Aerial film crews and survey teams buy their own motors, electronics and cameras, and need a frame to build them into. They want a folding quadcopter frame of the 700 mm class, sold as a kit without motors, electronics or battery. It goes to the site in a car, in a standard equipment case, and is made ready beside the road by one person. The motors must stay wired while it is packed.

The camera hangs under the front and looks forward. It must be shielded from motor vibration, and no part of the craft may show in a level shot. The flight electronics (a controller, four speed controllers and a receiver) need shelter from sun and drizzle, and the controller belongs at the middle of the four motors.

| Need | Target or limit |
|---|---|
| Motor to motor, diagonal | 700 mm |
| Propellers | up to 15 in (381 mm) |
| Full thrust | 18 N per rotor |
| Payload | 1 kg camera gear and 1 kg battery |
| Frame mass, complete | 1.5 kg at most |
| Landing | 3 g at 4 kg take-off mass |
| Packed, standing on its landing gear | within 900 x 400 x 300 mm; loose items may travel separately |
| Packing and setting up | by hand, no tools, no motor unplugged |
| Free height under the camera mount | 150 mm at least |
| Clear view, lens 80 mm under its mount | 60° wide, 40° high |
| Flight controller | M3 holes on a 45 mm square |
| Motors | 28 to 36 mm diameter; M3 holes on 16 x 19 or 19 x 25 mm |
| Environment | outdoors, −10 to 40 °C, sun, drizzle |
| Volume | 3,000 a year |
| Works cost | €200 at most, tooling included |

**Design reasoning**

**1. What the numbers ask**

- A 700 mm diagonal puts the motors on a 495 mm square. Neighbouring 15 in discs then stand about 114 mm apart.
- Spread out, the frame is about 560 mm wide and cannot enter a 400 mm case. The arms must move.
- Three load cases govern: 18 N up at each motor; 1 kg at each end of the payload carrier; and a 3 g landing, 4 x 9.81 x 3 = 118 N, or 59 N per leg.

**2. Arms that fold flat and stay wired**

- Detachable arms would pack smallest, but mean unplugging twelve motor leads every trip. Folding keeps them connected.
- Folding downward fails on height: a rear arm reaches 433 mm from its pivot to the pod's tip, and the case is 300 mm high. The arms therefore swing level, between two plates 32 mm apart.
- Four equal arms in an X would save a tube length, but their roots crowd the controller at the centre. The plates must reach the camera's mounts at the nose anyway, so the front roots go there. The price is two tube lengths and a rear reach of 402 mm against 226 mm in front.
- The front arms fold forward, side by side. The rear arms fold straight back beside the deck. Packed size is 784 x 331 x 263 mm, over pods, skid caps and canopy post.

**3. A root that is stiff in flight and opens by hand**

- Each arm has two M4 screws 36.5 mm apart. The inner one is the pivot; the outer one locks the arm and is drawn out for folding.
- For a rear arm the lock carries 18 x 402 / 36.5 = 198 N and the pivot 180 N.
- Clamping a thin tube would crush it. A moulded insert in the tube seats four flanged steel bushes per arm; each pair meets in the middle, so the screw clamps through steel.
- The bushes leave 0.2 mm of play between the plates for swinging, and the knobs draw it shut.
- The screws have plain 4.24 mm shanks in 4.3 mm holes. Before tightening, the worst slack is 0.12 / 36.5, or 0.19°, which is 1.3 mm at a rear motor.
- An oval neck in a slot of the upper plate stops the screw turning, so one hand on the knob is enough. The pivot knob also sets the fold's drag; no axis is driven.

**4. Tubes and plates**

- Both are carbon-fibre laminate. Arm tubes are 30 mm across with a 1 mm wall. At the lock's holes a rear arm sees 18 x 365.5 = 6,580 N mm on a net section modulus of 471 mm³: 14 MPa. With 85 GPa along the axis it bends 0.4 mm at the motor.
- The main plates are 2 mm thick. Routing needs no tool and tubes are sawn and drilled, which suits 3,000 a year and the cost limit.
- The root notches, bush holes and pod's peg holes are drilled in one jig, since together they set the motor upright.

**5. One pod for all four motors**

- Two PA6-GF30 shells pinch the tube and hold the motor in a 39 mm well, 1.5 mm clear of a 36 mm motor all round. Slots take both hole patterns.
- Leads leave through a window in the well, run down the tube, pass either side of the 13 mm wide insert and enter the bay near the pivot, where folding moves them least.
- The lower shell has cooling outlets and a drain.

**6. Camera and battery on one soft carrier**

- A 1 kg camera at y −166 needs a counterweight well aft. The battery goes to y 248.
- Extending the 2.5 mm carrier plate that far would be limp: 46 mm of it has a second moment of 60 mm⁴, against 5,400 mm⁴ for a 25 mm tube with a 1 mm wall. So a tube boom is clamped under the carrier plate, which ends at y 66.
- Four rubber bobbins carry the whole unit, so the battery's mass helps to steady the camera.
- The battery puts 1.7 N m into the carrier's waist at the front boom clamp: 41 MPa through the screw holes. Three of every four core plies there run lengthwise.

**7. Landing gear that lines itself up**

- Legs splay 30° to a track of 309 mm. They are 20 mm tubes with a 1.5 mm wall, held by a hand-tightened collet, so a damaged leg comes off without tools.
- With the weight over the motor centre, 80 mm behind the legs, a 59 N landing load bends a leg by about 6.1 N m at the collet's mouth: 6,100 / 375 = 16 MPa.
- A web in the socket enters slots in the leg's end, and pegs in the tee enter its lower end. The skids therefore lie fore and aft without measuring. The web also lets a leg in half a turn round, so the skid's long end must be put aft: the wrong way round, both skids would end at y −17 and the loaded craft would tip onto its tail. An arrow on each skid has to show which end that is.

**8. Shelter that lifts off**

- The canopy is white ASA, 1.6 mm thick. Two notched ribs grip the upper plate's front edge; a grommet and R-clip hold the tail on a post.
- Vacuum forming has the cheaper tool, but cannot form those inner ribs and would need brackets. I choose injection moulding.

**9. Where the cost limit decides**

- Five bay walls share one moulding, because their screws lie on the same arc. Eight boom clamp halves, eight root screws and all four pods are likewise common.
- The collet nut's thread is chased on a lathe, which avoids an unscrewing mould.
- Bushes and root screws, 48,000 and 24,000 a year, are cold headed.
- Bought: pod, tee and boom screws and their nuts, post and mount screws, carrier nuts, thread-forming screws, bobbins, brass knob inserts, grommet and R-clip.

**Making, by family**

- Routed: main plates, carrier plate, boom plate and straps.
- Sawn, then drilled or slotted where needed: arm, leg, skid and boom tubes.
- Injection moulded: walls, canopy, inserts, pods, tees, sockets, collet nuts, knobs and boom clamps. The deep faces of pods, tees and inserts are drafted.
- Compression moulded: EPDM skid caps.
- Turned: the aluminium canopy post.

**Assembly**

1. Screw sockets, bobbins and five walls to the lower plate.
2. Fit the post to the upper plate; screw that plate to the walls.
3. Push an insert into each arm tube, press in four bushes and run in epoxy. Close the pod on the tube.
4. Slide each arm between the plates, drop in two screws and run on the knobs.
5. Start the collet nuts on the sockets. Build legs, tees, skids and caps; push each leg through its nut onto its key, with the skid's long end aft, and tighten the nut.
6. Clamp the boom to the carrier, add the battery plate and hang the unit on its bobbins.
7. Fit the canopy's notches, lower its tail over the post and push in the clip.

For service, four nuts free the carrier, and two screws free an arm once its motor leads are unplugged.

**Check against the brief**

- Diagonal: met, 700 mm.
- Propellers: disc to disc met, 112 mm at least. Over the canopy, missed by estimate: blades must sit at least 26 mm above the motor's seat, where I estimate only 3 mm to the cuffs over the front arms. That is too little for a blade that flexes: the pods' motor seats must rise, by an amount to be found with a turning 15 in propeller, at some cost in weight.
- Thrust: to be tested; the tube's 14 MPa is nominal and rises several times over at the edge of the lock's holes, so tube, root and pod need a load test.
- Payload: to be tested. The 41 MPa is for the battery alone under steady load, and the camera adds about 2 MPa. I estimate that the boom's tip sinks a few millimetres.
- Mass: missed by estimate once the motor seats rise, to be confirmed by weighing. The carbon parts take 380 cm³ x 1.6 = 608 g, PA6-GF30 428 g, ASA 191 g, rubber 58 g and metal 200 g, which makes 1,485 g against 1.5 kg. The 15 g left are under 4 g a pod, and I expect a higher well and the skin round it to need more. The lower plate must get larger windows than its four small ones, and canopy and pods thinner walls: a quarter off the canopy's wall would save some 35 of its 146 g. How far their stiffness allows it has to be worked out.
- Landing: to be tested by dropping, on the tail too.
- Packed size: met, 784 x 331 x 263 mm, canopy off.
- Wired: to be tested with real leads bending at the folding roots. By hand: met. It is slow, though: each lock knob takes a dozen turns, and four screws and four knobs come loose and can be lost, so the kit must get spares.
- Height under the camera mount: met, 172.5 mm.
- View: met for a level camera on a level craft. The propellers reach 272 mm ahead of the lens and at least 158 mm above it, so they begin 30° up, against 20° needed. The skids end 23 mm behind the lens. A camera tilted up, or a craft leaning more than about 10° forward, can bring the propellers into view: the lean at filming speed has to be worked out before release, and the camera's mount moved forward if it is more.
- Vibration: to be tested on the bobbins.
- Controller and motor patterns: met, with M3 holes on a 45 mm square, 2 mm from the motors' middle, and slots for 16 x 19 and 19 x 25 mm.
- Environment: to be tested. The canopy covers from above and in front only.
- Volume: not shown. The processes suit it, but 3,000 frames take 27,000 tubes and 18,000 routed plates a year, whose machine hours must be worked out.
- Cost: not costed; the shared mouldings and untooled plates serve it. The €200 stays open until parts, labour and tools, ten injection moulds among them, are added up.

One trade-off remains on the ground. The battery hangs at y 248. Skids ending at y 83 would leave the weight only 28 mm inside their tail with a battery and no camera, and the craft close to tipping. They are therefore clamped further aft, from y −143 to 113. The weight then stays nearly 60 mm inside either end: it lies near y 166 / 3 = 55 without the camera, and near −248 / 3 = −83 without the battery. Camera and battery can go on in either order; only to fly with a lighter camera, or none, are the battery plate's clamps slid forward. The price is a tail that can touch down 193 mm behind the legs, so the drop test includes a landing on it.

**Still open**

The model that follows doesn't have these changes yet:

- Higher motor seats: no release without them.
- Lighter lower plate, canopy and pods: these hold up release too.
- Arrows on the skids, and spare lock screws and knobs: due before the first kit is sold.

design.py (build123d, millimetres) builds the pieces and their assembly, and ends with product, the parts list, where each made piece names the folder of its shop programs. Its other words: bodies: what moves as one, the first standing still; joins: how the copies of a body hold; joints: a tree, each at 0 in the pose drawn; stops: copies that meet at the end of a range; order: each copy with the way it comes from, and how far; show: about six seconds of the product at work; beside: lies by the product; carries: the load of its use; yearly: how many are made in a year; spec: the ratings, loads, sizes and flows of such a product; tools: tool points with their payload. Part 1 of 2:

FILE: design.py
"""A folding carbon quadcopter frame, sold without motors or electronics. The nose points to -y."""

import functools
import math
from bisect import bisect
from itertools import accumulate

from build123d import *


# ---- Body. Outlines are the right half, as corners (x, y, radius); y = 0 is the middle of the motor square.
ARM_HEIGHT = 215
PLATE_T, PLATE_GAP = 2, 32
M3_HOLE, M4_HOLE = 3.2, 4.3
BUTTON_HEADS = {3: (5.7, 1.65, 2), 4: (7.6, 2.2, 2.5)}  # ISO 7380: diameter, height, key
PLATE_EDGE = [(0, -236, 6), (5.5, -232.5, 3), (34, -233, 120), (66, -243.5, 40), (82, -242, 3), (88, -208, 3), (75, -200, 8), (124, -83, 2),
              (60, -55, 17), (83, 1, 104), (59, 60, 40), (0, 84, 104)]
FRONT_WINDOW = [(24, -177, 62), (57, -151, 8), (57, -134, 8), (67, -128, 5), (80.5, -96, 5), (59, -86, 10), (42, -63, 18), (14, -82.5, 42)]
REAR_WINDOW = [(15, -67.5, 17), (20, -43, 14), (53, -22, 20), (57, 20, 60), (43, 53, 24), (17, 60, 3), (7, 42, 6), (7, 28, 6.9)]
ACCESS_D = 7.5
NOSE_HOLE = (0, -226.5)
DECK_Y, DECK_HOLE_D, CONTROLLER_SQUARE = 2, 29, 45  # flight controller: 45 x 45 holes
SPOKED_Y, SPOKED_BORE, SPOKED_RING, SPOKE_W, SPOKED_SQUARE = -142.5, 25, (21, 36), 18, 48
SLOT_W = 4.5
SLOTS = [([(16.5, -54), (20, -41), (53, -19), (53.5, -2)], 22), ([(53, 10), (48, 54), (18, 59)], 32)]  # middle line, radius
CORNER_R = 1.6

# ---- Bay walls: one moulding, used five times
WALL_R, WALL_PITCH, WALL_T, WALL_BOSS_D, WALL_BLEND = 100, 26, 2.5, 6, 4.5
WALL_PANEL = (72, 18, 4, 0.5)  # length, height, corner, depth
PILOT_D = 2.4  # for 3 mm thread-forming screws
DECK_WALL_REACH, DECK_WALL_Y = 71, 1
FRONT_WALL_AT, FRONT_WALL_ANGLE = (55.5, -178.5), 24.5

# ---- Arms: x runs along the tube from the pivot
ARM_D, TUBE_WALL = 30, 1  # tube walls
FRONT_PIVOT, FRONT_SWEEP, FRONT_REACH = (23, -216.5), -8, 226
REAR_PIVOT, REAR_SWEEP, REAR_REACH = (91, -122.5), 67, 402
LOCK_PITCH, TUBE_TAIL = 36.5, 12
INSERT_W, INSERT_HEAD, INSERT_HEAD_H = 13, 6.7, 31
INSERT_END, INSERT_WALL, INSERT_PLAY = 42, 2.2, 0.3  # thin epoxy is run into the play once the bushes are in
INSERT_POCKET_Z, INSERT_RIBS = (1.5, 10.5), (-6, 6, 18, 30)  # side pockets: from and to above the middle; the ribs between them
INSERT_KEY_D = 4  # a half-round key on the head sits in a notch of the tube's end
ROOT_HOLE, BUSH_SEAT, BUSH_D, BUSH_FLANGE_D = 6, 5.9, 5.95, 10
BUSH_L, FOLD_PLAY = ARM_D / 2 + 0.05, 0.2  # the arm swings with this play between the plates, and its knobs draw them shut on it
BUSH_FLANGE_T = (PLATE_GAP - FOLD_PLAY) / 2 - BUSH_L
ROOT_SCREW_L, M4_PITCH = 45, 0.7
SHANK_PLAY, SHANK_L = 0.06, 34.9  # a root screw's plain shank bears in both plates and both bushes, and leaves the tight knob a turn of thread to spare
NECK_L, NECK_H = 5.9, 1.8  # its oval neck sits in a slot of the upper plate, so that it cannot turn with the knob
FRONT_RANGE, REAR_RANGE, FRONT_STOWED, REAR_STOWED = (-124, 36), (-94, 24), -79, 23  # a positive fold swings the arm rearward and inward
KNOB_D, KNOB_H, KNOB_HEAD_H, KNOB_NECK_D, KNOB_LOBES, KNOB_FLUTE_D = 19, 15.5, 6.5, 8.5, 6, 5
KNOB_INSERT_D, KNOB_INSERT_L, KNOB_FLANGE_D, KNOB_FLANGE_T = 5, 8, 7.5, 0.8  # moulded-in M4 brass insert, whose flange bears on the plate

# ---- Motor pod: x runs from the mouth of the sleeve
POD_WALL, SLEEVE_D, SLEEVE_L, CLAMP_GAP = 2.2, 35, 52, 0.4
POD_ROWS = [(24, 11, -12, 15), (36, 15, -15.5, 19.5), (48, 20, -20, 24), (62, 24.5, -23, 28), (115, 26, -24, 28.5)]  # x, half width, bottom, top
POD_NOSE = 39
POD_CHEEK = ((46, 17.6), (76, 26), 4)  # a flat on each side: from, to, lean
MOTOR_X, WELL_D, SEAT_Z, SEAT_T = 84, 39, 9.5, 3  # the well takes outrunner motors of 28 to 36
SHAFT_HOLE_D, VENT_D, VENT_R, MOTOR_PATTERN = 9.8, 6.5, 12, (16, 19, 25)  # M3 motor screws on ISO 7089 washers, at 0.3 N m: 16 x 19 and 19 x 25
OUTLET_W, DRAIN_D, DRAIN_X = 4, 3, 73  # in the lower shell: cooling air leaves under the motor's screws, where a key reaches them; rain at the lowest point
WIRE_WINDOW = (12, 7)  # width, height over the seat: three leads with 3.5 mm plugs
CLAMP_X, CLAMP_Y, CLAMP_BOSS_D, CLAMP_BOSS_H = (10.5, 34.5), 19, 8.6, 7.8
HEAD_SCREW_R = 23.5
NUT_POCKET, POCKET_Z = 5.7, 3.6  # across the flats, for an ISO 10511 M3 lock nut; its floor
TUBE_DEPTH, RIB_GAP, RIB_T, RIB_BORE, PEG_D, PEG_X, PEG_L = 46, 0.7, 1.6, 24, 4, 20, 2

# ---- Landing gear: z runs down the leg from the lower plate
LEG_D, LEG_X, LEG_Y, LEG_SPLAY = 20, 47, -80, 30
FOOT_EDGE = [(-21, -8, 4), (-3, -40, 3), (3, -40, 3), (29, 0, 5), (3, 40, 3), (-3, 40, 3), (-21, 8, 4)]  # on its free face
FOOT_T, FOOT_PILOT_D, FOOT_PILOT_DEPTH = 6.4, 2.6, 7  # pilots for 3 mm thread-forming screws in filled nylon
FOOT_POCKET, FOOT_FLOOR = [(-19, 9), (-8.5, 29), (3.5, 29), (19, 3), (0, 3), (0, 9)], 2.5  # cored from the plate's side, fore and aft
TOE_POCKET = (23.4, 2.2, 4, 2.8)  # behind the outboard screw: place, width, length, depth
FOOT_SCREWS = [(0, -35), (0, 35), (19, 0), (-17, -5), (-17, 5)]
BARREL_D, BARREL_L, GUSSET_T, GUSSET_REACH = 27, 33, 4.5, 33
LEG_SEAT, LEG_PLAY = 22, 0.2  # where the tube begins; its play in the closed part of the bore
LEG_SLOT_W, LEG_SLOT_L, KEY_PLAY, KEY_FROM, KEY_LEAD = 4.5, 14, 0.1, 16, 0.8  # a web across the bore keys and stops the leg's slotted end
THREAD_D, THREAD_MINOR, THREAD_PITCH, THREAD_END, NUT_THREAD = 26, 24.4, 1.5, 47, (37.5, 49)  # M26 x 1.5
COLLET_CONE, COLLET_END, COLLET_D, COLLET_SLIT, COLLET_SLIT_FROM = 54, 60, (23.8, 22.2), 1.5, 47.5  # the nut's travel closes the bore by 0.6
NUT_FROM, NUT_TO, NUT_D, NUT_TIP_D, NUT_FLUTES = 35, 64, 33, 28, 4
SKID_D, SKID_L, SKID_FRONT = 16, 250, -140
CAP_D, CAP_MOUTH_D, CAP_L, CAP_FLOOR, CAP_CROWN, CAP_SQUEEZE = 22, 19, 26, 3, 1, 0.5
TEE_EDGE = [(21, -13, 1.5), (21, 9, 6), (12.5, 28, 1.5)]
TEE_WING_T, TEE_BLOCK, TEE_SCREW = 10.5, (20, 13.5), (14, 12.5)
TEE_STEP = (8.5, 16.5, 1.2)  # the halves interlock: from, to, height
TEE_POCKET = ((13, 20), 7, 2.8, 10)  # middle, length, width, angle
TEE_TOP = TEE_EDGE[-1][1]
LEG_TOP_Z = ARM_HEIGHT - PLATE_GAP / 2 - PLATE_T
LEG_REACH = (LEG_TOP_Z - CAP_D / 2) / math.cos(math.radians(LEG_SPLAY))
LEG_L, LEG_WALL = 184, 1.5  # the wall bears a landing at the slotted end
TEE_PEG_D, LEG_PEG_AT = 5, LEG_L - 10  # a peg in each tee half enters a cross hole of the leg
KEY_TOP = LEG_SEAT + LEG_SLOT_L

# ---- Carrier and boom
CARRIER_T = 2.5
DAMPER_D, DAMPER_L, DAMPER_STUD = 15, 22, 10
DAMPERS = [(66, -140), (31.5, 16)]
CARRIER_EDGE = [(22, -204, 3), (22, -163, 8), (40, -153, 20), (73, -148, 7), (73, -132, 7), (23, -124, 10), (23, 2, 6), (38.5, 8, 7), (38.5, 24, 7), (20, 32, 8), (20, 66, 3)]
GIMBAL_HOLES = [(0, -192), (12.5, -192), (-12.5, -192), (17, -153), (-17, -153), (13, -131), (-13, -131)]
GIMBAL_BORE, GIMBAL_Y = 9, -166
BOOM_D, BOOM_L, BOOM_FRONT = 25, 310, -27
CARRIER_CLAMPS, TIP_CLAMPS = (-23, 60), (218, 278)
BOOM_SCREW_PITCH, BOOM_CLAMP_H, BOOM_CLAMP_T, BOOM_RING_T, BOOM_BAR_T = 31, 15.5, 6, 1.8, 1.4
TIP_PLATE_W, TIP_MARGIN, TIP_SLOT = 38, 4, (16, 4.5, 14)  # slots: length, width, pitch

# ---- Canopy, about the arms' plane
# The hump keeps inside the front rotors. A 15 inch propeller clears it by 23, and the cuffs by 13, with its blades 36 above the motor's seat (a 2814 motor);
# at 26, the lowest that may be fitted, by 8 and 3.
POST_Y, POST_H, POST_BASE, POST_TAPER, POST_BALL_D, POST_TAP_DEPTH = 35, 30, (8, 7.5), (5.4, 2.4), 3.2, 5
CANOPY_WALL = 1.6
GROMMET_BORE, GROMMET_HOLE, GROMMET_D, GROMMET_LIP = 5, 8, 11, 1.5  # it slides down the post's spike onto the shoulder
CLIP_WIRE, CLIP_L, CLIP_HOLE = 1, 22, 1.2  # an R-clip through the spike holds the grommet down
CLIP_Z = POST_BASE[1] + 2 * GROMMET_LIP + CANOPY_WALL + 0.3  # above the post's foot; the wire presses 0.1 into the rubber
TAIL_Z = PLATE_GAP / 2 + PLATE_T + POST_BASE[1] + GROMMET_LIP + CANOPY_WALL  # the tail is level round the post
# y, half width, bottom, top of the flanks, fullness, widest at, the hump's half width and rise
CANOPY_ROWS = [(-281, 62, -31, 46, 2.1, 3, 56, 0), (-234, 76, -44, 42, 2.1, 3, 60, 14), (-210, 92, -58, 35, 2.7, 4, 61, 27), (-175, 107, -68, 34, 3.5, 6, 68, 34),
               (-130, 114, -68, 37, 2.9, 5, 84, 32), (-88, 132, -68, 37, 2.5, 3, 84, 26), (-40, 114, -68, 35, 2.4, 0, 76, 16), (0, 102, -68, 31, 2.6, -2, 64, 5),
               (22, 96, -68, TAIL_Z, 3, -4, 60, 0), (48, 86, -68, TAIL_Z, 3, -6, 60, 0), (77, 64, -68, 25, 3, -9, 60, 0)]
CANOPY_NOSE = (27, 0.55)  # depth, share of an ellipsoid
CUFF_Y, CUFF_OPEN_R = -226, 26
CUFF = [(44, 35), (62, 32), (75, 31), (86, 32.5), (94, 31.5), (101, 23)]  # x, radius
CANOPY_PULL = 62  # the chin, the rim behind the cuffs and the tail are sloped to leave the mould along this angle ahead of upright
CANOPY_CHIN = (-205, -56)
CHIN_EDGE = [(43, 0.5), (35, 11.5), (25, 22), (15, 27), (0, 29)]  # x, and how far the chin runs aft of the cuffs' lower corner
CANOPY_RIM = [(-192, 35.5), (-156, 19.5), (90, 19.5)]
JAW_X, JAW_T, PLATE_NOSE_Y = 42, 1, -236.5  # two ribs in the nose, whose notches take the upper plate's front edge
JAW_LEDGE, JAW_RAMP, JAW_SLOPE = 9, 8, 30


# ================================================================ shared shapes
UP = (Align.CENTER, Align.CENTER, Align.MIN)


def both_sides(half):
    """The corners of a right half, followed by their mirror images."""
    return [*half, *((-x, *rest) for x, *rest in reversed(half) if x)]


def outline(corners):
    """A polygon whose corners (x, y, radius) are rounded."""
    with BuildSketch() as shape:
        Polygon(*[c[:2] for c in corners], align=None)
        for x, y, radius in corners:
            fillet(shape.vertices().sort_by_distance((x, y, 0))[0], radius)
    face = shape.sketch.face()
    return face if face.normal_at().Z > 0 else -face


def polar(radius, angle, about=(0, 0)):
    return about[0] + radius * math.cos(math.radians(angle)), about[1] + radius * math.sin(math.radians(angle))


def section(x, y0, y1, z0, z1, n, mid, slope, side):
    """The outline across X at x: y0 to y1 wide at height mid, z0 to z1 high; n = 2 is an ellipse. Both halves lean in from mid by slope."""
    y, half, edges = (y0 + y1) / 2, (y1 - y0) / 2, []
    for high in (z1 - mid, z0 - mid):
        lean = min(slope * abs(high), 0.6 * half)
        turns = [k * math.pi / 400 for k in range(401)]
        rise = [abs(math.sin(t)) ** (2 / n) if 0 < k < 400 else 0 for k, t in enumerate(turns)]
        fine = [Vector(x, y + (half - lean * r) * math.copysign(abs(math.cos(t)) ** (2 / n), math.cos(t)), mid + high * r) for t, r in zip(turns, rise)]
        run = [0, *accumulate((b - a).length for a, b in zip(fine, fine[1:]))]
        spots = [(bisect(run, s := run[-1] * k / 12) - 1, s) for k in range(1, 12)]
        points = [fine[0], *(fine[i] + (fine[i + 1] - fine[i]) * ((s - run[i]) / (run[i + 1] - run[i])) for i, s in spots), fine[-1]]
        ways = [Vector(0, -lean, way * high).normalized() * (run[-1] / 12) for way in (1, -1)]
        edges.append(Edge.make_spline(points, ways, parameters=list(range(13)), scale=False))
    return Wire([edges[side < 0], Edge.make_line((x, y0, mid), (x, y1, mid))] if side else edges)


def dome(row, depth, full=1.0):
    """Rows that close the end row over depth with a cap of an ellipsoid; full = 1 takes its whole half."""
    x, y0, y1, z0, z1, n, mid, *rest = row
    return [(x + depth * (1 - math.sqrt(1 - full * f * f)) / (1 - math.sqrt(1 - full)), y0 * f, y1 * f, mid + (z0 - mid) * f, mid + (z1 - mid) * f, n, mid, *rest)
            for f in (0.06, 0.12, 0.2, 0.3, 0.4, 0.5, 0.6, 0.7, 0.8, 0.87, 0.93, 0.97, 0.99, 1)]


def even(rows):
    """Rows at even steps, on curves that pass through the given ones and never overshoot them."""
    steps = [math.hypot(b[0] - a[0], max(abs(v - u) for u, v in zip(a[1:5], b[1:5]))) for a, b in zip(rows, rows[1:])]
    rates = [[(v - u) / h for u, v in zip(a, b)] for a, b, h in zip(rows, rows[1:], steps)]
    slopes = [rates[0], *([2 * p * q / (p + q) if p * q > 0 else 0 for p, q in zip(a, b)] for a, b in zip(rates, rates[1:])), rates[-1]]
    out, count = [], min(max(round(sum(steps) / 10), 20), 48)
    for i in range(count):
        s, k = i * sum(steps) / (count - 1), 0
        while k < len(steps) - 1 and s > steps[k]:
            s, k = s - steps[k], k + 1
        t, h = s / steps[k], steps[k]
        out.append(tuple((1 + 2 * t) * (1 - t) ** 2 * a + t * (1 - t) ** 2 * h * p + t * t * (3 - 2 * t) * b + t * t * (t - 1) * h * q
                         for a, b, p, q in zip(rows[k], rows[k + 1], slopes[k], slopes[k + 1])))
    return out


def body(rows, wall=0.0, end=0.0, side=0, draft=1.5):
    """A smooth solid along X through rows (x, half width, bottom, top), closed at the last by a dome of depth end.
    With wall: the room inside, which runs 1 past the open mouth. side: 1 or -1 gives only what lies above or below the widest line."""
    rows = [(x, -half, half, z0, z1, 2, 0) for x, half, z0, z1 in rows]
    if wall:
        bases = [*rows[:-1], (rows[-1][0] - end, *rows[-1][1:])]
        spans = [(bases[max(k - 1, 0)], bases[min(k + 1, len(rows) - 1)]) for k in range(len(rows))]
        rows = [(r[0], *(r[i] + wall * math.hypot(1, (b[i] - a[i]) / (b[0] - a[0])) * (1 if i % 2 else -1) for i in range(1, 5)), *r[5:]) for r, (a, b) in zip(rows, spans)]
    mouth, *middle, last = rows
    rows = [(mouth[0] - bool(wall), *mouth[1:]), *middle, *reversed(dome((last[0] - wall, *last[1:]), wall - end))]
    rows = [(*r[:6], r[6] - side * bool(wall)) for r in even(rows)]
    spans = [(rows[max(k - 1, 0)], rows[min(k + 1, len(rows) - 1)]) for k in range(len(rows))]
    steep = [min(math.hypot(1, (b[2] - a[2]) / (b[0] - a[0])), 4) for a, b in spans]
    return Solid.make_loft([section(*r, math.tan(math.radians(draft)) * s, side) for r, s in zip(rows, steep)])


def tube(diameter, length, cross_holes=(), wall=TUBE_WALL):
    """A length of tube along Z, with holes (z, diameter) right across it along X."""
    with BuildPart() as piece:
        with BuildSketch():
            Circle(diameter / 2)
            Circle(diameter / 2 - wall, mode=Mode.SUBTRACT)
        extrude(amount=length)
        for z, d in cross_holes:
            with Locations((0, 0, z)):
                Cylinder(d / 2, diameter + 2, rotation=(0, 90, 0), mode=Mode.SUBTRACT)
    return piece.part


def turned(profile):
    """The solid that (radius, z) points sweep about Z."""
    with BuildPart() as piece:
        with BuildSketch(Plane.XZ):
            Polygon(*profile, align=None)
        revolve(axis=Axis.Z)
    return piece.part


# ================================================================ places
def arm_place(pivot, sweep, side):
    return Location((side * pivot[0], pivot[1], ARM_HEIGHT), (0, 0, sweep if side > 0 else 180 - sweep))


def spot(place):
    return place.position.X, place.position.Y


SIDES = (1, -1)
ARMS = {"front right": arm_place(FRONT_PIVOT, FRONT_SWEEP, 1), "front left": arm_place(FRONT_PIVOT, FRONT_SWEEP, -1),
        "rear right": arm_place(REAR_PIVOT, REAR_SWEEP, 1), "rear left": arm_place(REAR_PIVOT, REAR_SWEEP, -1)}
GROMMET_AT = Pos(0, POST_Y, TAIL_Z - CANOPY_WALL / 2)
PIVOTS = list(ARMS.values())
LOCKS = [arm * Pos(LOCK_PITCH) for arm in PIVOTS]
ROOTS = [place for pair in zip(PIVOTS, LOCKS) for place in pair]
PODS = [arm * Pos((FRONT_REACH if "front" in name else REAR_REACH) - MOTOR_X) for name, arm in ARMS.items()]
WALLS = [*(Location((side * FRONT_WALL_AT[0], FRONT_WALL_AT[1], ARM_HEIGHT), (0, 0, 180 + side * FRONT_WALL_ANGLE)) for side in SIDES),
         *(Location((0, DECK_WALL_Y, ARM_HEIGHT), (0, 0, angle)) * Pos(0, DECK_WALL_REACH) for angle in (-90, 0, 90))]
WALL_BOSSES = [polar(WALL_R, 90 + k * WALL_PITCH, (0, -WALL_R)) for k in (-1, 0, 1)]
WALL_SCREWS = [spot(wall * Pos(*boss)) for wall in WALLS for boss in WALL_BOSSES]
SOCKET_SCREWS = [(side * (LEG_X + x), LEG_Y + y) for side in SIDES for x, y in FOOT_SCREWS]
DAMPER_SPOTS = [(side * x, y) for x, y in DAMPERS for side in SIDES]
LEGS = [Location((side * LEG_X, LEG_Y, LEG_TOP_Z)) * Rot(0, 0, 90 - 90 * side) * Rot(0, -LEG_SPLAY, 0) * Rot(180, 0, 0) for side in SIDES]
FOOT_PLANE = Plane((0, 0, 0), x_dir=Vector(1, 0, 0).rotate(Axis.Y, -LEG_SPLAY), z_dir=Vector(0, 0, 1).rotate(Axis.Y, -LEG_SPLAY))
TEES = [leg * Pos(0, 0, LEG_REACH) * Location(Plane((0, 0, 0), x_dir=(0, -way, 0), z_dir=(way, 0, 0))) for leg in LEGS for way in SIDES]
SKIDS = [Location((tee.position.X, SKID_FRONT, CAP_D / 2), (-90, 0, 0)) for tee in TEES[::2]]
UPPER_Z = ARM_HEIGHT + PLATE_GAP / 2
CARRIER_Z = LEG_TOP_Z - DAMPER_L - CARRIER_T
BOOM_Z = CARRIER_Z - BOOM_CLAMP_H
HEAD_SCREWS = [polar(HEAD_SCREW_R, angle, (MOTOR_X, 0)) for angle in (0, 120, 240)]
CLAMP_SCREWS = [(x, side * CLAMP_Y) for x in CLAMP_X for side in SIDES]
POD_SCREWS = [Location((x, y, 0), (0, 0, 30)) for x, y in CLAMP_SCREWS + HEAD_SCREWS]


def boom_screws(clamps):
    return [(side * BOOM_SCREW_PITCH / 2, y) for y in clamps for side in SIDES]


# ================================================================ plates
def main_plate():
    """The outline and the holes that both main plates share."""
    with BuildSketch() as shape:
        add(outline(both_sides(PLATE_EDGE)))
        with Locations(*WALL_SCREWS):
            Circle(M3_HOLE / 2, mode=Mode.SUBTRACT)
        with Locations(NOSE_HOLE):
            Circle(M4_HOLE / 2, mode=Mode.SUBTRACT)
    return shape.sketch


def make_upper_plate():
    with BuildPart() as plate:
        with BuildSketch():
            add(main_plate())
            add([outline(both_sides(window)) for window in (FRONT_WINDOW, REAR_WINDOW)], mode=Mode.SUBTRACT)
            with Locations(*[Pos(0, 0, -ARM_HEIGHT) * root for root in ROOTS]):
                SlotOverall(NECK_L + SHANK_PLAY, M4_HOLE, mode=Mode.SUBTRACT)
            with Locations((0, POST_Y)):
                Circle(M3_HOLE / 2, mode=Mode.SUBTRACT)
            # A driver reaches the front mounts' screws and two screws of each socket through these.
            with Locations(*DAMPER_SPOTS[:2], *SOCKET_SCREWS[1::5], *SOCKET_SCREWS[2::5]):
                Circle(ACCESS_D / 2, mode=Mode.SUBTRACT)
        extrude(amount=PLATE_T)
    return plate.part


def spoked_windows():
    with BuildSketch() as windows:
        Circle(SPOKED_RING[1])
        Circle(SPOKED_RING[0], mode=Mode.SUBTRACT)
        for angle in (45, -45):
            Rectangle(3 * SPOKED_RING[1], SPOKE_W, rotation=angle, mode=Mode.SUBTRACT)
        fillet(windows.vertices(), CORNER_R)
    return windows.sketch


def cable_slot(points, radius):
    with BuildLine() as middle:
        FilletPolyline(*points, radius=radius)
    face = Face(middle.wire().offset_2d(SLOT_W / 2))
    return face if face.normal_at().Z > 0 else -face


def make_lower_plate():
    with BuildPart() as plate:
        with BuildSketch():
            add(main_plate())
            add([cable_slot([(side * x, y) for x, y in points], radius) for points, radius in SLOTS for side in SIDES], mode=Mode.SUBTRACT)
            with Locations((0, DECK_Y)):
                Circle(DECK_HOLE_D / 2, mode=Mode.SUBTRACT)
                with PolarLocations(CONTROLLER_SQUARE / math.sqrt(2), 8):
                    Circle(M3_HOLE / 2, mode=Mode.SUBTRACT)
            with Locations((0, SPOKED_Y)):
                Circle(SPOKED_BORE / 2, mode=Mode.SUBTRACT)
                add(spoked_windows(), mode=Mode.SUBTRACT)
                with GridLocations(SPOKED_SQUARE, SPOKED_SQUARE, 2, 2):
                    Circle(M3_HOLE / 2, mode=Mode.SUBTRACT)
            with Locations(*SOCKET_SCREWS):
                Circle(M3_HOLE / 2, mode=Mode.SUBTRACT)
            with Locations(*DAMPER_SPOTS, *map(spot, ROOTS)):
                Circle(M4_HOLE / 2, mode=Mode.SUBTRACT)
        extrude(amount=PLATE_T)
    return plate.part


def make_carrier_plate():
    """Its waist carries the battery's moment, 1.7 N m, so its core plies lie along y."""
    with BuildPart() as plate:
        with BuildSketch():
            add(outline(both_sides(CARRIER_EDGE)))
            with Locations(*DAMPER_SPOTS):
                Circle(M4_HOLE / 2, mode=Mode.SUBTRACT)
            with Locations(*GIMBAL_HOLES, *boom_screws(CARRIER_CLAMPS)):
                Circle(M3_HOLE / 2, mode=Mode.SUBTRACT)
            with Locations((0, GIMBAL_Y)):
                Circle(GIMBAL_BORE / 2, mode=Mode.SUBTRACT)
        extrude(amount=CARRIER_T)
    return plate.part


def make_boom_plate():
    span = TIP_CLAMPS[1] - TIP_CLAMPS[0]
    length, width, pitch = TIP_SLOT
    with BuildPart() as plate:
        with BuildSketch():
            RectangleRounded(TIP_PLATE_W, span + 2 * TIP_MARGIN, 3)
            with GridLocations(BOOM_SCREW_PITCH, span, 2, 2):
                Circle(M3_HOLE / 2, mode=Mode.SUBTRACT)
            with GridLocations(pitch, span / 2 - width, 2, 2):
                SlotOverall(length, width, rotation=90, mode=Mode.SUBTRACT)
        extrude(amount=PLATE_T)
    return plate.part


def make_boom_strap():
    with BuildPart() as plate:
        with BuildSketch():
            RectangleRounded(TIP_PLATE_W, 2 * TIP_MARGIN, 3)
            with GridLocations(BOOM_SCREW_PITCH, 0, 2, 1):
                Circle(M3_HOLE / 2, mode=Mode.SUBTRACT)
        extrude(amount=PLATE_T)
    return plate.part


# ================================================================ bay wall: the middle boss stands on the origin, the outside faces +y
def wall_band(inner, outer):
    """The plan of a band between two radii, from end boss to end boss."""
    with BuildSketch() as band:
        with Locations((0, -WALL_R)):
            Circle(outer)
            Circle(inner, mode=Mode.SUBTRACT)
        Polygon((0, -WALL_R), *(polar(2 * WALL_R, 90 + k * WALL_PITCH, (0, -WALL_R)) for k in (-1, 1)), align=None, mode=Mode.INTERSECT)
    return band.sketch


def wall_plan():
    face = WALL_R + WALL_BOSS_D / 2
    with BuildSketch() as plan:
        add(wall_band(face - WALL_T, face))
        with Locations(*WALL_BOSSES[::2]):
            Circle(WALL_BOSS_D / 2)
        with Locations((0, -0.1)):
            Circle(WALL_BOSS_D / 2 - 0.1)
        roots = [v for v in plan.vertices() if abs(math.hypot(v.X, v.Y + WALL_R) - face + WALL_T) < 0.01]
        fillet(roots, WALL_BLEND)
    return plan.sketch


def wall_pilots():
    """Screw holes, tapered toward the middle from both edges."""
    half, waist = PLATE_GAP / 2, PILOT_D / 2 - 0.15
    pilot = turned([(0, -half), (PILOT_D / 2, -half), (waist, 0), (PILOT_D / 2, half), (0, half)])
    return [Pos(*boss) * pilot for boss in WALL_BOSSES]


def make_bay_wall():
    length, height, corner, depth = WALL_PANEL
    face = WALL_R + WALL_BOSS_D / 2
    with BuildPart() as panel:
        extrude(wall_band(face - depth, face + 1), amount=PLATE_GAP / 2, both=True)
        with BuildSketch(Plane.XZ):
            RectangleRounded(length, height, corner)
        extrude(amount=2 * WALL_BOSS_D, both=True, mode=Mode.INTERSECT)
    with BuildPart() as wall:
        extrude(wall_plan(), amount=PLATE_GAP / 2, both=True)
        add([panel.part, *wall_pilots()], mode=Mode.SUBTRACT)
    return wall.part


# ================================================================ arms
def arm_holes(reach):
    """Along the tube from its root: the notch for the insert's key, the pivot, the lock and the pod's pegs."""
    return [(0, INSERT_KEY_D), (TUBE_TAIL, ROOT_HOLE), (TUBE_TAIL + LOCK_PITCH, ROOT_HOLE), (TUBE_TAIL + reach - MOTOR_X + PEG_X, PEG_D + 0.1)]


def arm_length(reach):
    return TUBE_TAIL + reach - MOTOR_X + TUBE_DEPTH


def make_front_arm_tube():
    return tube(ARM_D, arm_length(FRONT_REACH), arm_holes(FRONT_REACH))


def make_rear_arm_tube():
    return tube(ARM_D, arm_length(REAR_REACH), arm_holes(REAR_REACH))


def insert_pockets():
    """The cored pockets of both sides. The first runs on into the head."""
    (low, high), half = INSERT_POCKET_Z, INSERT_WALL / 2
    ribs = [half - TUBE_TAIL - INSERT_HEAD, *INSERT_RIBS, INSERT_END - half]
    with BuildPart() as pockets:
        with BuildSketch(Plane.XZ.offset(half)):
            for k, (x0, x1) in enumerate(zip(ribs, ribs[1:])):
                for z0, z1 in ((low, high), (-high, -low)) if k else ((-high, high),):
                    with Locations(((x0 + x1) / 2, (z0 + z1) / 2)):
                        RectangleRounded(x1 - x0 - INSERT_WALL - 0.2, z1 - z0 - 0.2, 1.2)
        extrude(amount=INSERT_W / 2, taper=-1)
        mirror(about=Plane.XZ)
    return pockets.part


def insert_blank():
    """The head's shoulder stops on the tube's end, and the key in its notches turns the seats into line with the tube's holes."""
    radius = ARM_D / 2 - TUBE_WALL - INSERT_PLAY / 2
    with BuildPart() as insert:
        with BuildSketch(Plane.XZ):
            with Locations((-TUBE_TAIL - 1, 0)):
                Rectangle(INSERT_END + TUBE_TAIL + 1, INSERT_HEAD_H, align=(Align.MIN, Align.CENTER))
        extrude(amount=INSERT_W / 2, taper=1)
        with BuildSketch(Plane.XY):
            Polygon((-2 * TUBE_TAIL, 0), (INSERT_END + 1, 0), (INSERT_END + 1, radius - 1.5), (INSERT_END - 2, radius), (-2 * TUBE_TAIL, radius), align=None)
        revolve(axis=Axis.X, mode=Mode.INTERSECT)
        with BuildSketch(Plane.XZ):
            with Locations((-TUBE_TAIL, 0)):
                RectangleRounded(INSERT_HEAD, INSERT_HEAD_H, 0.4, align=(Align.MAX, Align.CENTER))
        extrude(amount=INSERT_W / 2, taper=0.6)
        mirror(about=Plane.XZ)
        with Locations((-TUBE_TAIL, 0)):
            Cylinder((INSERT_KEY_D - 0.1) / 2, ARM_D)
        add(insert_pockets(), mode=Mode.SUBTRACT)
    return insert.part


def make_root_insert():
    """Bonded into the tube, it seats the bushes; the motor wires pass on either side of it."""
    with BuildPart() as insert:
        add(insert_blank())
        with Locations((0, 0), (LOCK_PITCH, 0)):
            Hole(BUSH_SEAT / 2)
    return insert.part


def bush_profile():
    bore, shank, flange, top = M4_HOLE / 2, BUSH_D / 2, BUSH_FLANGE_D / 2, BUSH_FLANGE_T
    return [(bore, -BUSH_L), (shank - 0.3, -BUSH_L), (shank, -BUSH_L + 0.6), (shank, 0), (flange, 0), (flange, top - 0.45), (flange - 0.9, top), (bore + 0.3, top), (bore, top - 0.3)]


def make_root_bush():
    """Two meet in the middle of the tube, so that a root screw clamps through steel and not through the tube's wall. The flange is the thrust face
    of the fold, and its bevel leads it in between the plates. The shank is knurled, and drawn plain"""
    return turned(bush_profile())


def root_screw_stem():
    """(radius, z) from the tip up to the neck, with the thread's blank as it is headed."""
    shank, blank = (M4_HOLE - SHANK_PLAY) / 2, (4 - 0.65 * M4_PITCH) / 2
    return [(0, -ROOT_SCREW_L), (blank - 0.25, -ROOT_SCREW_L), (blank, 0.4 - ROOT_SCREW_L), (blank, -SHANK_L - 0.3), (shank, -SHANK_L), (shank, -NECK_H)]


def make_root_screw():
    """Pivot and lock alike: the head of ISO 7380 M4, an oval neck, a plain shank and an M4 end.
    A nylon patch on the thread keeps the knob from running off in flight; it is put on after rolling, and not drawn"""
    blank, thread_top = root_screw_stem()[2][0], -SHANK_L - 0.3 - M4_PITCH
    with BuildPart() as screw:
        add([button_head(4), turned([*root_screw_stem(), (0, -NECK_H)])])
        add(turned([(0, -ROOT_SCREW_L), (blank - 0.25, -ROOT_SCREW_L), (2, 0.5 - ROOT_SCREW_L), (2, thread_top), (0, thread_top)]))
        with BuildSketch():
            SlotOverall(NECK_L, M4_HOLE - SHANK_PLAY)
        extrude(amount=-NECK_H)
    return screw.part


def make_knob():
    """A lobed thumb nut. The insert's flange bears on the plate at z = 0."""
    neck = KNOB_H - KNOB_HEAD_H
    with BuildPart() as knob:
        with BuildSketch(Plane.XZ) as profile:
            Polygon((0, KNOB_FLANGE_T), (KNOB_NECK_D / 2, KNOB_FLANGE_T), (KNOB_NECK_D / 2 + 0.2, neck), (KNOB_D / 2, neck), (KNOB_D / 2 - 0.1, KNOB_H - 1), (KNOB_NECK_D / 2, KNOB_H), (0, KNOB_H), align=None)
            fillet(profile.vertices().sort_by_distance((KNOB_D / 2, KNOB_H, 0))[0], 0.8)
        revolve(axis=Axis.Z)
        with Locations((0, 0, neck)), PolarLocations(KNOB_D / 2 + 0.7, KNOB_LOBES, 30):
            Cone(KNOB_FLUTE_D / 2, KNOB_FLUTE_D / 2 + 0.1, KNOB_HEAD_H, align=UP, mode=Mode.SUBTRACT)
        add(knob_hollows(), mode=Mode.SUBTRACT)
    return knob.part


def knob_hollows():
    """The insert's seat, the screw's way through, and a groove that cores the head from the hidden side."""
    neck, seat, bore = KNOB_H - KNOB_HEAD_H, KNOB_INSERT_D / 2, M4_HOLE / 2
    inner, outer = KNOB_NECK_D / 2 + 0.2, KNOB_D / 2 - 3.2
    return [turned([(0, 0), (seat, 0), (seat, KNOB_INSERT_L), (bore + 0.08, KNOB_INSERT_L), (bore, KNOB_H), (0, KNOB_H)]),
            turned([(inner, neck), (outer, neck), (outer - 0.1, KNOB_H - 2.5), (inner + 0.1, KNOB_H - 2.5)])]


# ================================================================ motor pods: side 1 is the upper shell, -1 the lower
def cheeks(inset):
    """What stands outside the two flats on the pod's head."""
    (x0, y0), (x1, y1), lean = POD_CHEEK
    rise = (y1 - y0) / (x1 - x0)
    corners = lambda x: [(x, y0 + rise * (x - x0) - inset - abs(z) * math.tan(math.radians(lean)), z) for z in (-30, 0, 30)] + [(x, 45, 30), (x, 45, -30)]
    cheek = Solid.make_loft([Wire.make_polygon(corners(x)) for x in (x0 - 8, x1 + 12)], ruled=True)
    return [cheek, cheek.mirror(Plane.XZ)]


def half_round(diameter, x0, x1, side, past=0):
    with BuildPart() as piece:
        with BuildSketch(Plane.YZ.offset(x0)):
            Circle(diameter / 2)
            with Locations((0, -side * (diameter / 2 + past))):
                Rectangle(2 * diameter, diameter, mode=Mode.SUBTRACT)
        extrude(amount=x1 - x0)
    return piece.part


@functools.cache
def pod_skin(side):
    """The outside of a shell: an egg on a sleeve, with four clamp bosses."""
    with BuildPart() as skin:
        add(body(POD_ROWS, end=POD_NOSE, side=side))
        add(cheeks(0), mode=Mode.SUBTRACT)
        add(half_round(SLEEVE_D, 0, SLEEVE_L, side))
        with BuildSketch():
            for x, y in CLAMP_SCREWS:
                with Locations((x, y - math.copysign(2, y))):
                    SlotCenterToCenter(4, CLAMP_BOSS_D, rotation=90)
        extrude(amount=side * CLAMP_BOSS_H, taper=1)
        split(bisect_by=Plane((0, 0, 0), z_dir=(1, 0, -side * math.tan(math.radians(1)))), keep=Keep.TOP)
    return skin.part


@functools.cache
def pod_room(side):
    """The inside of a shell, open toward the split: the tube's bore with its rib and peg, the room round the motor well and the head's bosses, and the wires' window."""
    up = Plane.XY if side > 0 else Plane.YX
    with BuildPart() as room:
        add(body(POD_ROWS[1:], POD_WALL, end=POD_NOSE, side=side))
        add(cheeks(POD_WALL), mode=Mode.SUBTRACT)
        add(half_round(ARM_D, -1, TUBE_DEPTH + 6, side, past=1))
        with Locations((TUBE_DEPTH + RIB_GAP + RIB_T / 2, 0, 0)):
            add(guard_rib(side), mode=Mode.SUBTRACT)
        with Locations(Pos(PEG_X, 0, side * (ARM_D / 2 - PEG_L)) * Location(up)):
            Cone(PEG_D / 2 - 0.15, PEG_D / 2 + 0.07, PEG_L + 1, align=UP, mode=Mode.SUBTRACT)
        with BuildSketch(Plane.XY.offset(-2 * side)):
            with Locations((MOTOR_X, 0)), PolarLocations(HEAD_SCREW_R + 4, 3):
                SlotCenterToCenter(8, CLAMP_BOSS_D)
        extrude(amount=side * 32, taper=-0.7, mode=Mode.SUBTRACT)
        if side > 0:
            with Locations((MOTOR_X, 0, SEAT_Z - SEAT_T)):
                Cone(WELL_D / 2 + 1.8, WELL_D / 2 + 2.3, 28, align=UP, mode=Mode.SUBTRACT)
            # Where the well comes close to the skin, the slit between them is filled.
            with BuildSketch(Plane.XZ):
                floor, x0 = SEAT_Z - SEAT_T, HEAD_SCREWS[1][0]
                Polygon((x0, floor), (MOTOR_X, floor), (MOTOR_X + WELL_D, floor + 12), (MOTOR_X + WELL_D, 35), (x0, 35), align=None)
            extrude(amount=30, both=True, mode=Mode.SUBTRACT)
            add(wire_window())
    return room.part


def wire_window():
    """From the motor well into the room that leads to the tube: a notch in the seat's rim and an opening in the wall above it."""
    width, height = WIRE_WINDOW
    with BuildPart() as window:
        with BuildSketch(Plane.XY.offset(SEAT_Z - SEAT_T - 1)):
            with Locations((MOTOR_X - WELL_D / 2 - 1.2, 0)):
                RectangleRounded(7.6, width + 1, 1.5)
        extrude(amount=SEAT_T + 1 + height, taper=4)
    return window.part


def guard_rib(side):
    """Keeps the motor wires off the tube's cut edge. It stands clear of the tube, which the pegs locate."""
    with BuildPart() as rib:
        with BuildSketch(Plane.XZ):
            Polygon((-RIB_T / 2, -2 * side), (RIB_T / 2 - 0.3, -2 * side), (RIB_T / 2 + 0.3, 30 * side), (-RIB_T / 2 - 0.3, 30 * side), align=None)
        extrude(amount=30, both=True)
        Cylinder(RIB_BORE / 2, 6, rotation=(0, 90, 0), mode=Mode.SUBTRACT)
    return rib.part


def motor_slots(width):
    with BuildSketch() as slots:
        for small, large, angle in zip(MOTOR_PATTERN, MOTOR_PATTERN[1:], (45, 135)):
            with PolarLocations((small + large) / 4, 2, angle):
                SlotCenterToCenter((large - small) / 2, width)
    return slots.sketch


def pod_outlets():
    """Through the floor of the lower shell."""
    with BuildPart() as outlets:
        with BuildSketch(Plane.XY.offset(-ARM_D / 2)):
            with Locations((MOTOR_X, 0)):
                add(motor_slots(OUTLET_W))
            with Locations((DRAIN_X, 0)):
                Circle(DRAIN_D / 2)
        extrude(amount=-ARM_D / 2, taper=-1)
    return outlets.part


def pod_openings(side):
    """Screw holes with their hexagon pockets; on top the motor well with its shaft hole, vents and slots, and below the outlets."""
    with BuildPart() as openings:
        with BuildSketch(Plane.XY.offset(side * POCKET_Z)):
            with Locations(*POD_SCREWS):
                RegularPolygon(NUT_POCKET / 2, 6, major_radius=False)
        extrude(amount=side * 24, taper=-0.6)
        with Locations(*POD_SCREWS):
            Cylinder(M3_HOLE / 2, 2 * POCKET_Z + 1)
        if side > 0:
            with Locations((MOTOR_X, 0, SEAT_Z)):
                Cone(WELL_D / 2, WELL_D / 2 + 0.4, 24, align=UP)
            with BuildSketch(Plane.XY.offset(SEAT_Z - SEAT_T)):
                with Locations((MOTOR_X, 0)):
                    Circle(SHAFT_HOLE_D / 2)
                    with PolarLocations(VENT_R, 4):
                        Circle(VENT_D / 2)
                    add(motor_slots(M3_HOLE))
            extrude(amount=SEAT_T + 0.5)
        else:
            add(pod_outlets())
    return openings.part


def pod_gap():
    """The sleeve's halves stand apart, so that their screws squeeze the tube."""
    with BuildPart() as gap:
        Box(2 * (SLEEVE_L + 10), 60, CLAMP_GAP)
    return gap.part


def pod_shell(side):
    with BuildPart() as shell:
        add(pod_skin(side))
        for cut in (pod_room(side), pod_openings(side), pod_gap()):
            add(cut, mode=Mode.SUBTRACT)
    return shell.part


def make_pod_top():
    return pod_shell(1)


def make_pod_bottom():
    return pod_shell(-1)


# ================================================================ landing gear
def collet_bore():
    """(radius, z) from the key to the mouth. The closed ring has play; the fingers have the tube's size, and spring open for it."""
    tube_r, ring = LEG_D / 2, (LEG_D + LEG_PLAY) / 2
    return [(ring, KEY_TOP + 2), (ring, COLLET_CONE - 0.6), (tube_r, COLLET_CONE), (tube_r, COLLET_END - 0.8), (tube_r + 0.4, COLLET_END)]


def socket_bore(profile):
    """The leg's bore and the collet's four slits."""
    with BuildPart() as hollow:
        add(turned([(0, profile[0][1]), *profile, (0, COLLET_END)]))
        with BuildSketch(Plane.XY.offset(COLLET_SLIT_FROM)):
            for angle in (45, -45):
                Rectangle(THREAD_D + 2, COLLET_SLIT, rotation=angle)
        extrude(amount=COLLET_END - COLLET_SLIT_FROM, taper=-0.6)
    return hollow.part


def socket_key():
    """The web across the bore, with a lead-in. The leg's slots take its twist, and their ends stop on it."""
    half = (LEG_SLOT_W - KEY_PLAY) / 2
    with BuildPart() as key:
        with BuildSketch(Plane.XZ):
            Polygon(*both_sides([(half - 0.15, KEY_FROM), (half, KEY_TOP - KEY_LEAD), (half - KEY_LEAD / 2, KEY_TOP)]), align=None)
        extrude(amount=BARREL_D / 2, both=True)
    return key.part


def socket_pocket():
    """Cored from the plate's side: the barrel on either side of the key, and five pockets in the foot."""
    (ring, top), (toe, width, length, depth) = collet_bore()[0], TOE_POCKET
    with BuildPart() as pocket:
        with BuildSketch(Plane.XY.offset(BARREL_D / 2)) as cells:
            Polygon(*FOOT_POCKET, align=None)
            Circle(BARREL_D / 2 + 0.2, mode=Mode.SUBTRACT)
            Rectangle(GUSSET_T - 1, 3 * GUSSET_REACH, mode=Mode.SUBTRACT)
            fillet(cells.vertices(), 1)
        extrude(amount=-BARREL_D, taper=-0.6)
        split(bisect_by=FOOT_PLANE.offset(FOOT_T - FOOT_FLOOR), keep=Keep.BOTTOM)
        mirror(about=Plane.XZ)
        with BuildSketch(Plane(FOOT_PLANE.from_local_coords((toe, 0, 0))).offset(depth)):
            SlotOverall(length, width, rotation=90)
        extrude(amount=-2 * depth, taper=-1)
        add(turned([(0, -BARREL_D / 2), (ring + 0.45, -BARREL_D / 2), (ring, top), (0, top)]))
        add(socket_key(), mode=Mode.SUBTRACT)
    return pocket.part


def socket_pilots():
    """Drilled square to the plate. Four come out on the foot's free face; the outboard one ends in its gusset."""
    r = FOOT_PILOT_D / 2
    pilot = turned([(0, 0), (r, 0), (r, FOOT_PILOT_DEPTH), (0, FOOT_PILOT_DEPTH + 0.6 * r)])
    return [FOOT_PLANE * Pos(x, y) * pilot for x, y in FOOT_SCREWS]


def foot_sole():
    """The foot's outline on the plate. Its inboard side leans with the leg, so that each screw has its wall for its whole length."""
    lean = FOOT_T * math.tan(math.radians(LEG_SPLAY + 2))
    return FOOT_PLANE * outline([(x - lean if x < 0 else x, y + 0.2 * (y > 0) - 0.2 * (y < 0), r) for x, y, r in FOOT_EDGE])


@functools.cache
def socket_skin(stock=0.0):
    """stock: what the moulded blank of the thread has over its radius at the barrel; it tapers toward the end."""
    barrel, tip = BARREL_D / 2, COLLET_D
    with BuildPart() as skin:
        add(turned([(0, -barrel), (barrel + 0.5, -barrel), (barrel - 0.3, BARREL_L), (THREAD_D / 2 + stock, BARREL_L), (THREAD_D / 2 + stock / 10, THREAD_END - 0.8),
                    (tip[0] / 2 + 0.1, THREAD_END), (tip[0] / 2, COLLET_CONE), (tip[1] / 2, COLLET_END), (0, COLLET_END)]))
        # Gussets: a pair fore and aft, and one outboard.
        with BuildSketch():
            RectangleRounded(GUSSET_T, 2 * GUSSET_REACH, 1.5)
        with BuildSketch(Plane.XY.offset(BARREL_L - 0.5)):
            RectangleRounded(GUSSET_T - 1, BARREL_D + 1.5, 1.5)
        loft()
        with BuildSketch():
            RectangleRounded(GUSSET_REACH - 3, GUSSET_T, 1.5, align=(Align.MIN, Align.CENTER))
        with BuildSketch(Plane.XY.offset(BARREL_L - 0.5)):
            RectangleRounded(barrel + 0.5, GUSSET_T - 1, 1.5, align=(Align.MIN, Align.CENTER))
        loft()
        split(bisect_by=FOOT_PLANE.offset(FOOT_T / 2), keep=Keep.TOP)
        loft([foot_sole(), FOOT_PLANE.offset(FOOT_T) * outline(FOOT_EDGE)], ruled=True)
    return skin.part


def make_leg_socket():
    with BuildPart() as socket:
        add(socket_skin())
        for hollow in (socket_bore(collet_bore()), socket_pocket(), *socket_pilots()):
            add(hollow, mode=Mode.SUBTRACT)
    return socket.part


def nut_bore(threaded=True):
    """The mouth, the thread, and the cone that closes the collet; z is the socket's. It is moulded at the thread's minor diameter."""
    rate = (COLLET_D[0] - COLLET_D[1]) / 2 / (COLLET_END - COLLET_CONE)
    cone = lambda z: (COLLET_D[0] / 2 - rate * (z - COLLET_CONE), z)
    major, minor, mouth, (z0, z1) = THREAD_D / 2, THREAD_MINOR / 2, LEG_D / 2 + 0.3, NUT_THREAD
    run_out = z1 + 2 * THREAD_PITCH
    thread = [(major, z0), (major, z1), (minor + 0.03, z1)] if threaded else [(minor + 0.14, z0 + 0.7)]
    return turned([(0, NUT_FROM), (major + 0.4, NUT_FROM), (major + 0.3, z0 - 0.3), *thread, (minor, run_out), cone(run_out + 0.5),
                   cone(COLLET_END + 2.5), (mouth, COLLET_END + 2.5), (mouth, NUT_TO), (0, NUT_TO)])


def nut_skin():
    with BuildPart() as nut:
        with BuildSketch(Plane.XZ):
            with BuildLine():
                skin = ThreePointArc((NUT_D / 2, NUT_FROM), (NUT_D / 2 - 0.9, (NUT_FROM + NUT_TO) / 2), (NUT_TIP_D / 2, NUT_TO))
                Polyline(skin @ 1, (0, NUT_TO), (0, NUT_FROM), skin @ 0)
            make_face()
        revolve(axis=Axis.Z)
        with PolarLocations(NUT_D / 2 + 0.9, NUT_FLUTES, 45), Locations((0, 0, (NUT_FROM + NUT_TO) / 2)):
            Cylinder(2, NUT_TO - NUT_FROM + 6, rotation=(0, -10, 0), mode=Mode.SUBTRACT)
    return nut.part


def make_collet_nut():
    """Thread and cone are waxed at assembly; at 2.5 N m by hand the collet then holds the leg in with 170 N or more. The key takes its twist."""
    with BuildPart() as nut:
        add(nut_skin())
        add(nut_bore(), mode=Mode.SUBTRACT)
    return nut.part


def make_leg_tube():
    """Slotted at the top for the socket's key and cross-drilled for the tee's pegs, so that the skid lies fore and aft."""
    with BuildPart() as leg:
        add(tube(LEG_D, LEG_L, [(LEG_PEG_AT, TEE_PEG_D + 0.1)], LEG_WALL))
        Box(LEG_SLOT_W, LEG_D + 2, 2 * LEG_SLOT_L, mode=Mode.SUBTRACT)
    return leg.part


def make_skid_tube():
    return tube(SKID_D, SKID_L)


def cap_bore():
    bore = (SKID_D - CAP_SQUEEZE) / 2
    return turned([(0, 0), (bore, 0), (bore, CAP_L - CAP_FLOOR - 0.8), (bore + 0.6, CAP_L - CAP_FLOOR), (0, CAP_L - CAP_FLOOR)])


def make_skid_cap():
    """The skid's end bears on z = 0."""
    with BuildPart() as cap:
        with BuildSketch(Plane.XZ) as profile:
            Polygon((0, -CAP_FLOOR), (CAP_D / 2, -CAP_FLOOR), (CAP_D / 2, CAP_CROWN), (CAP_MOUTH_D / 2, CAP_L - CAP_FLOOR), (0, CAP_L - CAP_FLOOR), align=None)
            fillet(profile.vertices().sort_by_distance((CAP_D / 2, -CAP_FLOOR, 0))[0], 1.5)
        revolve(axis=Axis.Z)
        add(cap_bore(), mode=Mode.SUBTRACT)
    return cap.part


@functools.cache
def tee_skin():
    """x runs along the skid, y up the leg; the halves meet at z = 0."""
    width, height = TEE_BLOCK
    with BuildPart() as skin:
        extrude(outline(both_sides(TEE_EDGE)), amount=TEE_WING_T, taper=2)
        with BuildSketch(Plane.YZ):
            Circle(TEE_WING_T - 0.1)
            Rectangle(TEE_TOP + 1, 2 * TEE_WING_T - 0.2, align=(Align.MIN, Align.CENTER))
        extrude(amount=TEE_EDGE[0][0] + 1, both=True, mode=Mode.INTERSECT)
        with BuildSketch(Plane.XY.offset(TEE_WING_T - 0.5)):
            with Locations((0, TEE_TOP - 0.4)):
                Rectangle(width + 3.5, TEE_TOP + 1.5, align=(Align.CENTER, Align.MAX))
        with BuildSketch(Plane.XY.offset(height)):
            with Locations((0, TEE_TOP - 0.6)):
                Rectangle(width, TEE_TOP - 4, align=(Align.CENTER, Align.MAX))
        loft()
    return skin.part


def tee_step():
    """The tooth on the right of the split, which sits in the other half's notch."""
    y0, y1, height = TEE_STEP
    with BuildPart() as tooth:
        with BuildSketch(Plane.YZ.offset(TEE_SCREW[0] + 3)):
            Polygon((y0 - 0.6, CLAMP_GAP / 2), (y0 + 0.6, -height), (y1 - 0.6, -height), (y1 + 0.6, CLAMP_GAP / 2), align=None)
        extrude(amount=6)
        extrude(outline(both_sides(TEE_EDGE)), amount=3, both=True, mode=Mode.INTERSECT)
    return tooth.part

def tee_room():
    """The beds of skid and leg with the leg's peg, the gap between the halves, the notch, and a pocket that cores each wing."""
    y0, y1, height = TEE_STEP
    with BuildPart() as room:
        Cylinder(SKID_D / 2, 50, rotation=(0, 90, 0))
        with Locations(Plane.ZX):
            Cylinder(LEG_D / 2, TEE_TOP + 1, align=UP)
        with Locations((0, LEG_REACH - LEG_SEAT - LEG_PEG_AT, LEG_D / 2 - PEG_L)):
            Cone(TEE_PEG_D / 2 - 0.1, TEE_PEG_D / 2 + 0.05, PEG_L + 1, align=UP, mode=Mode.SUBTRACT)
        Box(50, 2 * TEE_TOP + 2, CLAMP_GAP)
        with BuildSketch(Plane.YZ.offset(-TEE_SCREW[0] - 2.8)):
            Polygon((y0 - 1.1, 0), (y0 + 0.5, height + CLAMP_GAP), (y1 - 0.5, height + CLAMP_GAP), (y1 + 1.1, 0), align=None)
        extrude(amount=-7)
        (x, y), length, width, angle = TEE_POCKET
        with BuildSketch():
            with Locations(*[Location((side * x, y), 90 + side * angle) for side in SIDES]):
                SlotOverall(length, width)
        extrude(amount=TEE_WING_T - 2.2, taper=0.7)
    return room.part


def tee_openings():
    """A round pocket for a screw's head on the right, a hexagon for the other screw's nut on the left."""
    x, y = TEE_SCREW
    with BuildPart() as openings:
        with BuildSketch(Plane.XY.offset(POCKET_Z)):
            with Locations((x, y)):
                Circle(NUT_POCKET / 2 + 0.1)
            with Locations((-x, y)):
                RegularPolygon(NUT_POCKET / 2, 6, major_radius=False, rotation=30)
        extrude(amount=TEE_BLOCK[1], taper=-0.6)
        with Locations((x, y), (-x, y)):
            Cylinder(M3_HOLE / 2, 2 * POCKET_Z + 1)
    return openings.part


def make_tee_half():
    with BuildPart() as half:
        add(tee_skin())
        add([tee_room(), tee_openings()], mode=Mode.SUBTRACT)
        add(tee_step())
    return half.part


# ================================================================ boom
def make_boom_tube():
    return tube(BOOM_D, BOOM_L)


def boom_clamp_holes():
    hole = turned([(0, 0), (M3_HOLE / 2, 0), (M3_HOLE / 2 + 0.15, BOOM_CLAMP_H), (0, BOOM_CLAMP_H)])
    return [Location((side * BOOM_SCREW_PITCH / 2, 0, 0), (-90, 0, 0)) * hole for side in SIDES]


def make_boom_clamp():
    """Half a clamp about the boom's axis z: a ring between two posts, under a bar."""
    ring, low = BOOM_D / 2 + BOOM_RING_T, CLAMP_GAP / 2
    with BuildPart() as clamp:
        Cylinder(ring, BOOM_CLAMP_T - 0.4)
        with Locations((0, BOOM_CLAMP_H - BOOM_BAR_T / 2)):
            Box(BOOM_SCREW_PITCH, BOOM_BAR_T, BOOM_CLAMP_T - 0.4)
        with BuildSketch(Plane.ZX):
            with GridLocations(0, BOOM_SCREW_PITCH, 1, 2):
                Circle(BOOM_CLAMP_T / 2)
        extrude(amount=BOOM_CLAMP_H)
        # A thin web fills the corners, but for a window in each.
        with BuildSketch():
            Rectangle(BOOM_SCREW_PITCH, BOOM_CLAMP_H, align=(Align.CENTER, Align.MIN))
            with Locations(*[(side * 10.4, 12) for side in SIDES]):
                Circle(1.6, mode=Mode.SUBTRACT)
        extrude(amount=BOOM_RING_T / 2, both=True)
        Cylinder(BOOM_D / 2, BOOM_CLAMP_T + 1, mode=Mode.SUBTRACT)
        split(bisect_by=Plane.ZX.offset(low), keep=Keep.TOP)
        add(boom_clamp_holes(), mode=Mode.SUBTRACT)
    return clamp.part


# ================================================================ canopy
def make_canopy_post():
    (base_d, base_h), ball = POST_BASE, POST_BALL_D / 2
    neck_z = POST_H - ball - math.sqrt(ball ** 2 - (POST_TAPER[1] / 2) ** 2)
    with BuildPart() as post:
        add(turned([(0, 0), (base_d / 2, 0), (base_d / 2, base_h - 0.3), (base_d / 2 - 0.3, base_h), (POST_TAPER[0] / 2, base_h), (POST_TAPER[1] / 2, neck_z), (0, neck_z)]))
        with Locations((0, 0, POST_H - ball)):
            Sphere(ball)
        add(turned([(0, 0), (1.5, 0), (1.5, POST_TAP_DEPTH), (1.25, POST_TAP_DEPTH), (1.25, POST_TAP_DEPTH + 0.8), (0, POST_TAP_DEPTH + 1.55)]), mode=Mode.SUBTRACT)
        with Locations((0, 0, CLIP_Z)):
            Cylinder(CLIP_HOLE / 2, base_d, rotation=(0, 90, 0), mode=Mode.SUBTRACT)
    return post.part


def hull_ring(y, _, half, bottom, top, n, mid, hump, rise, count=48):
    """Points round a section of the hull, from its keel: a superellipse with a bell-shaped hump on top."""
    points = []
    for k in range(count):
        across, up = polar(1, 360 * k / count - 90)
        reach = (abs(across) ** n + abs(up) ** n) ** (-1 / n)
        x, z = half * reach * across, mid + (top - mid if up > 0 else mid - bottom) * reach * up
        points.append(Vector(x, y, z + (up > 0) * rise * max(1 - (x / hump) ** 2, 0) ** 2))
    return points


def hull(wall):
    """The loft through the canopy's rows, with a domed nose. With wall: the room inside, which runs past the open tail."""
    first, *rest = [(y, -half, half, *more) for y, half, *more in CANOPY_ROWS]
    rings, sections = [hull_ring(*row) for row in even(dome(first, *CANOPY_NOSE) + rest)], []
    for i, ring in enumerate(rings):
        fore, aft = rings[max(i - 1, 0)], rings[min(i + 1, len(rings) - 1)]
        points = [p - (aft[k] - fore[k]).cross(ring[(k + 1) % len(ring)] - ring[k - 1]).normalized() * wall for k, p in enumerate(ring)]
        if ring is fore or ring is aft:
            points = [Vector(p.X, ring[0].Y + wall, p.Z) for p in points]
        sections.append(Wire([Edge.make_spline(points, periodic=True, parameters=list(range(len(ring) + 1)))]))
    return Solid.make_loft(sections)


@functools.cache
def canopy_skin(wall=0.0):
    """The hull, and the cuffs over the front arms; with wall, the room inside them."""
    cuff = [(x - wall * (k == len(CUFF) - 1), radius - wall * (1.4 if k == len(CUFF) - 1 else 1)) for k, (x, radius) in enumerate(CUFF)]
    with BuildPart() as cuffs:
        with BuildSketch(Plane((0, CUFF_Y, 0), x_dir=(1, 0, 0), z_dir=(0, 0, 1))):
            with BuildLine():
                Spline(*cuff)
                Polyline(cuff[-1], (cuff[-1][0], 0), (cuff[0][0], 0), cuff[0])
            make_face()
        revolve(axis=Axis((0, CUFF_Y, 0), (1, 0, 0)))
        mirror(about=Plane.YZ)
    with BuildPart() as skin:
        add(hull(wall))
        add(cuffs.part)
    return skin.part
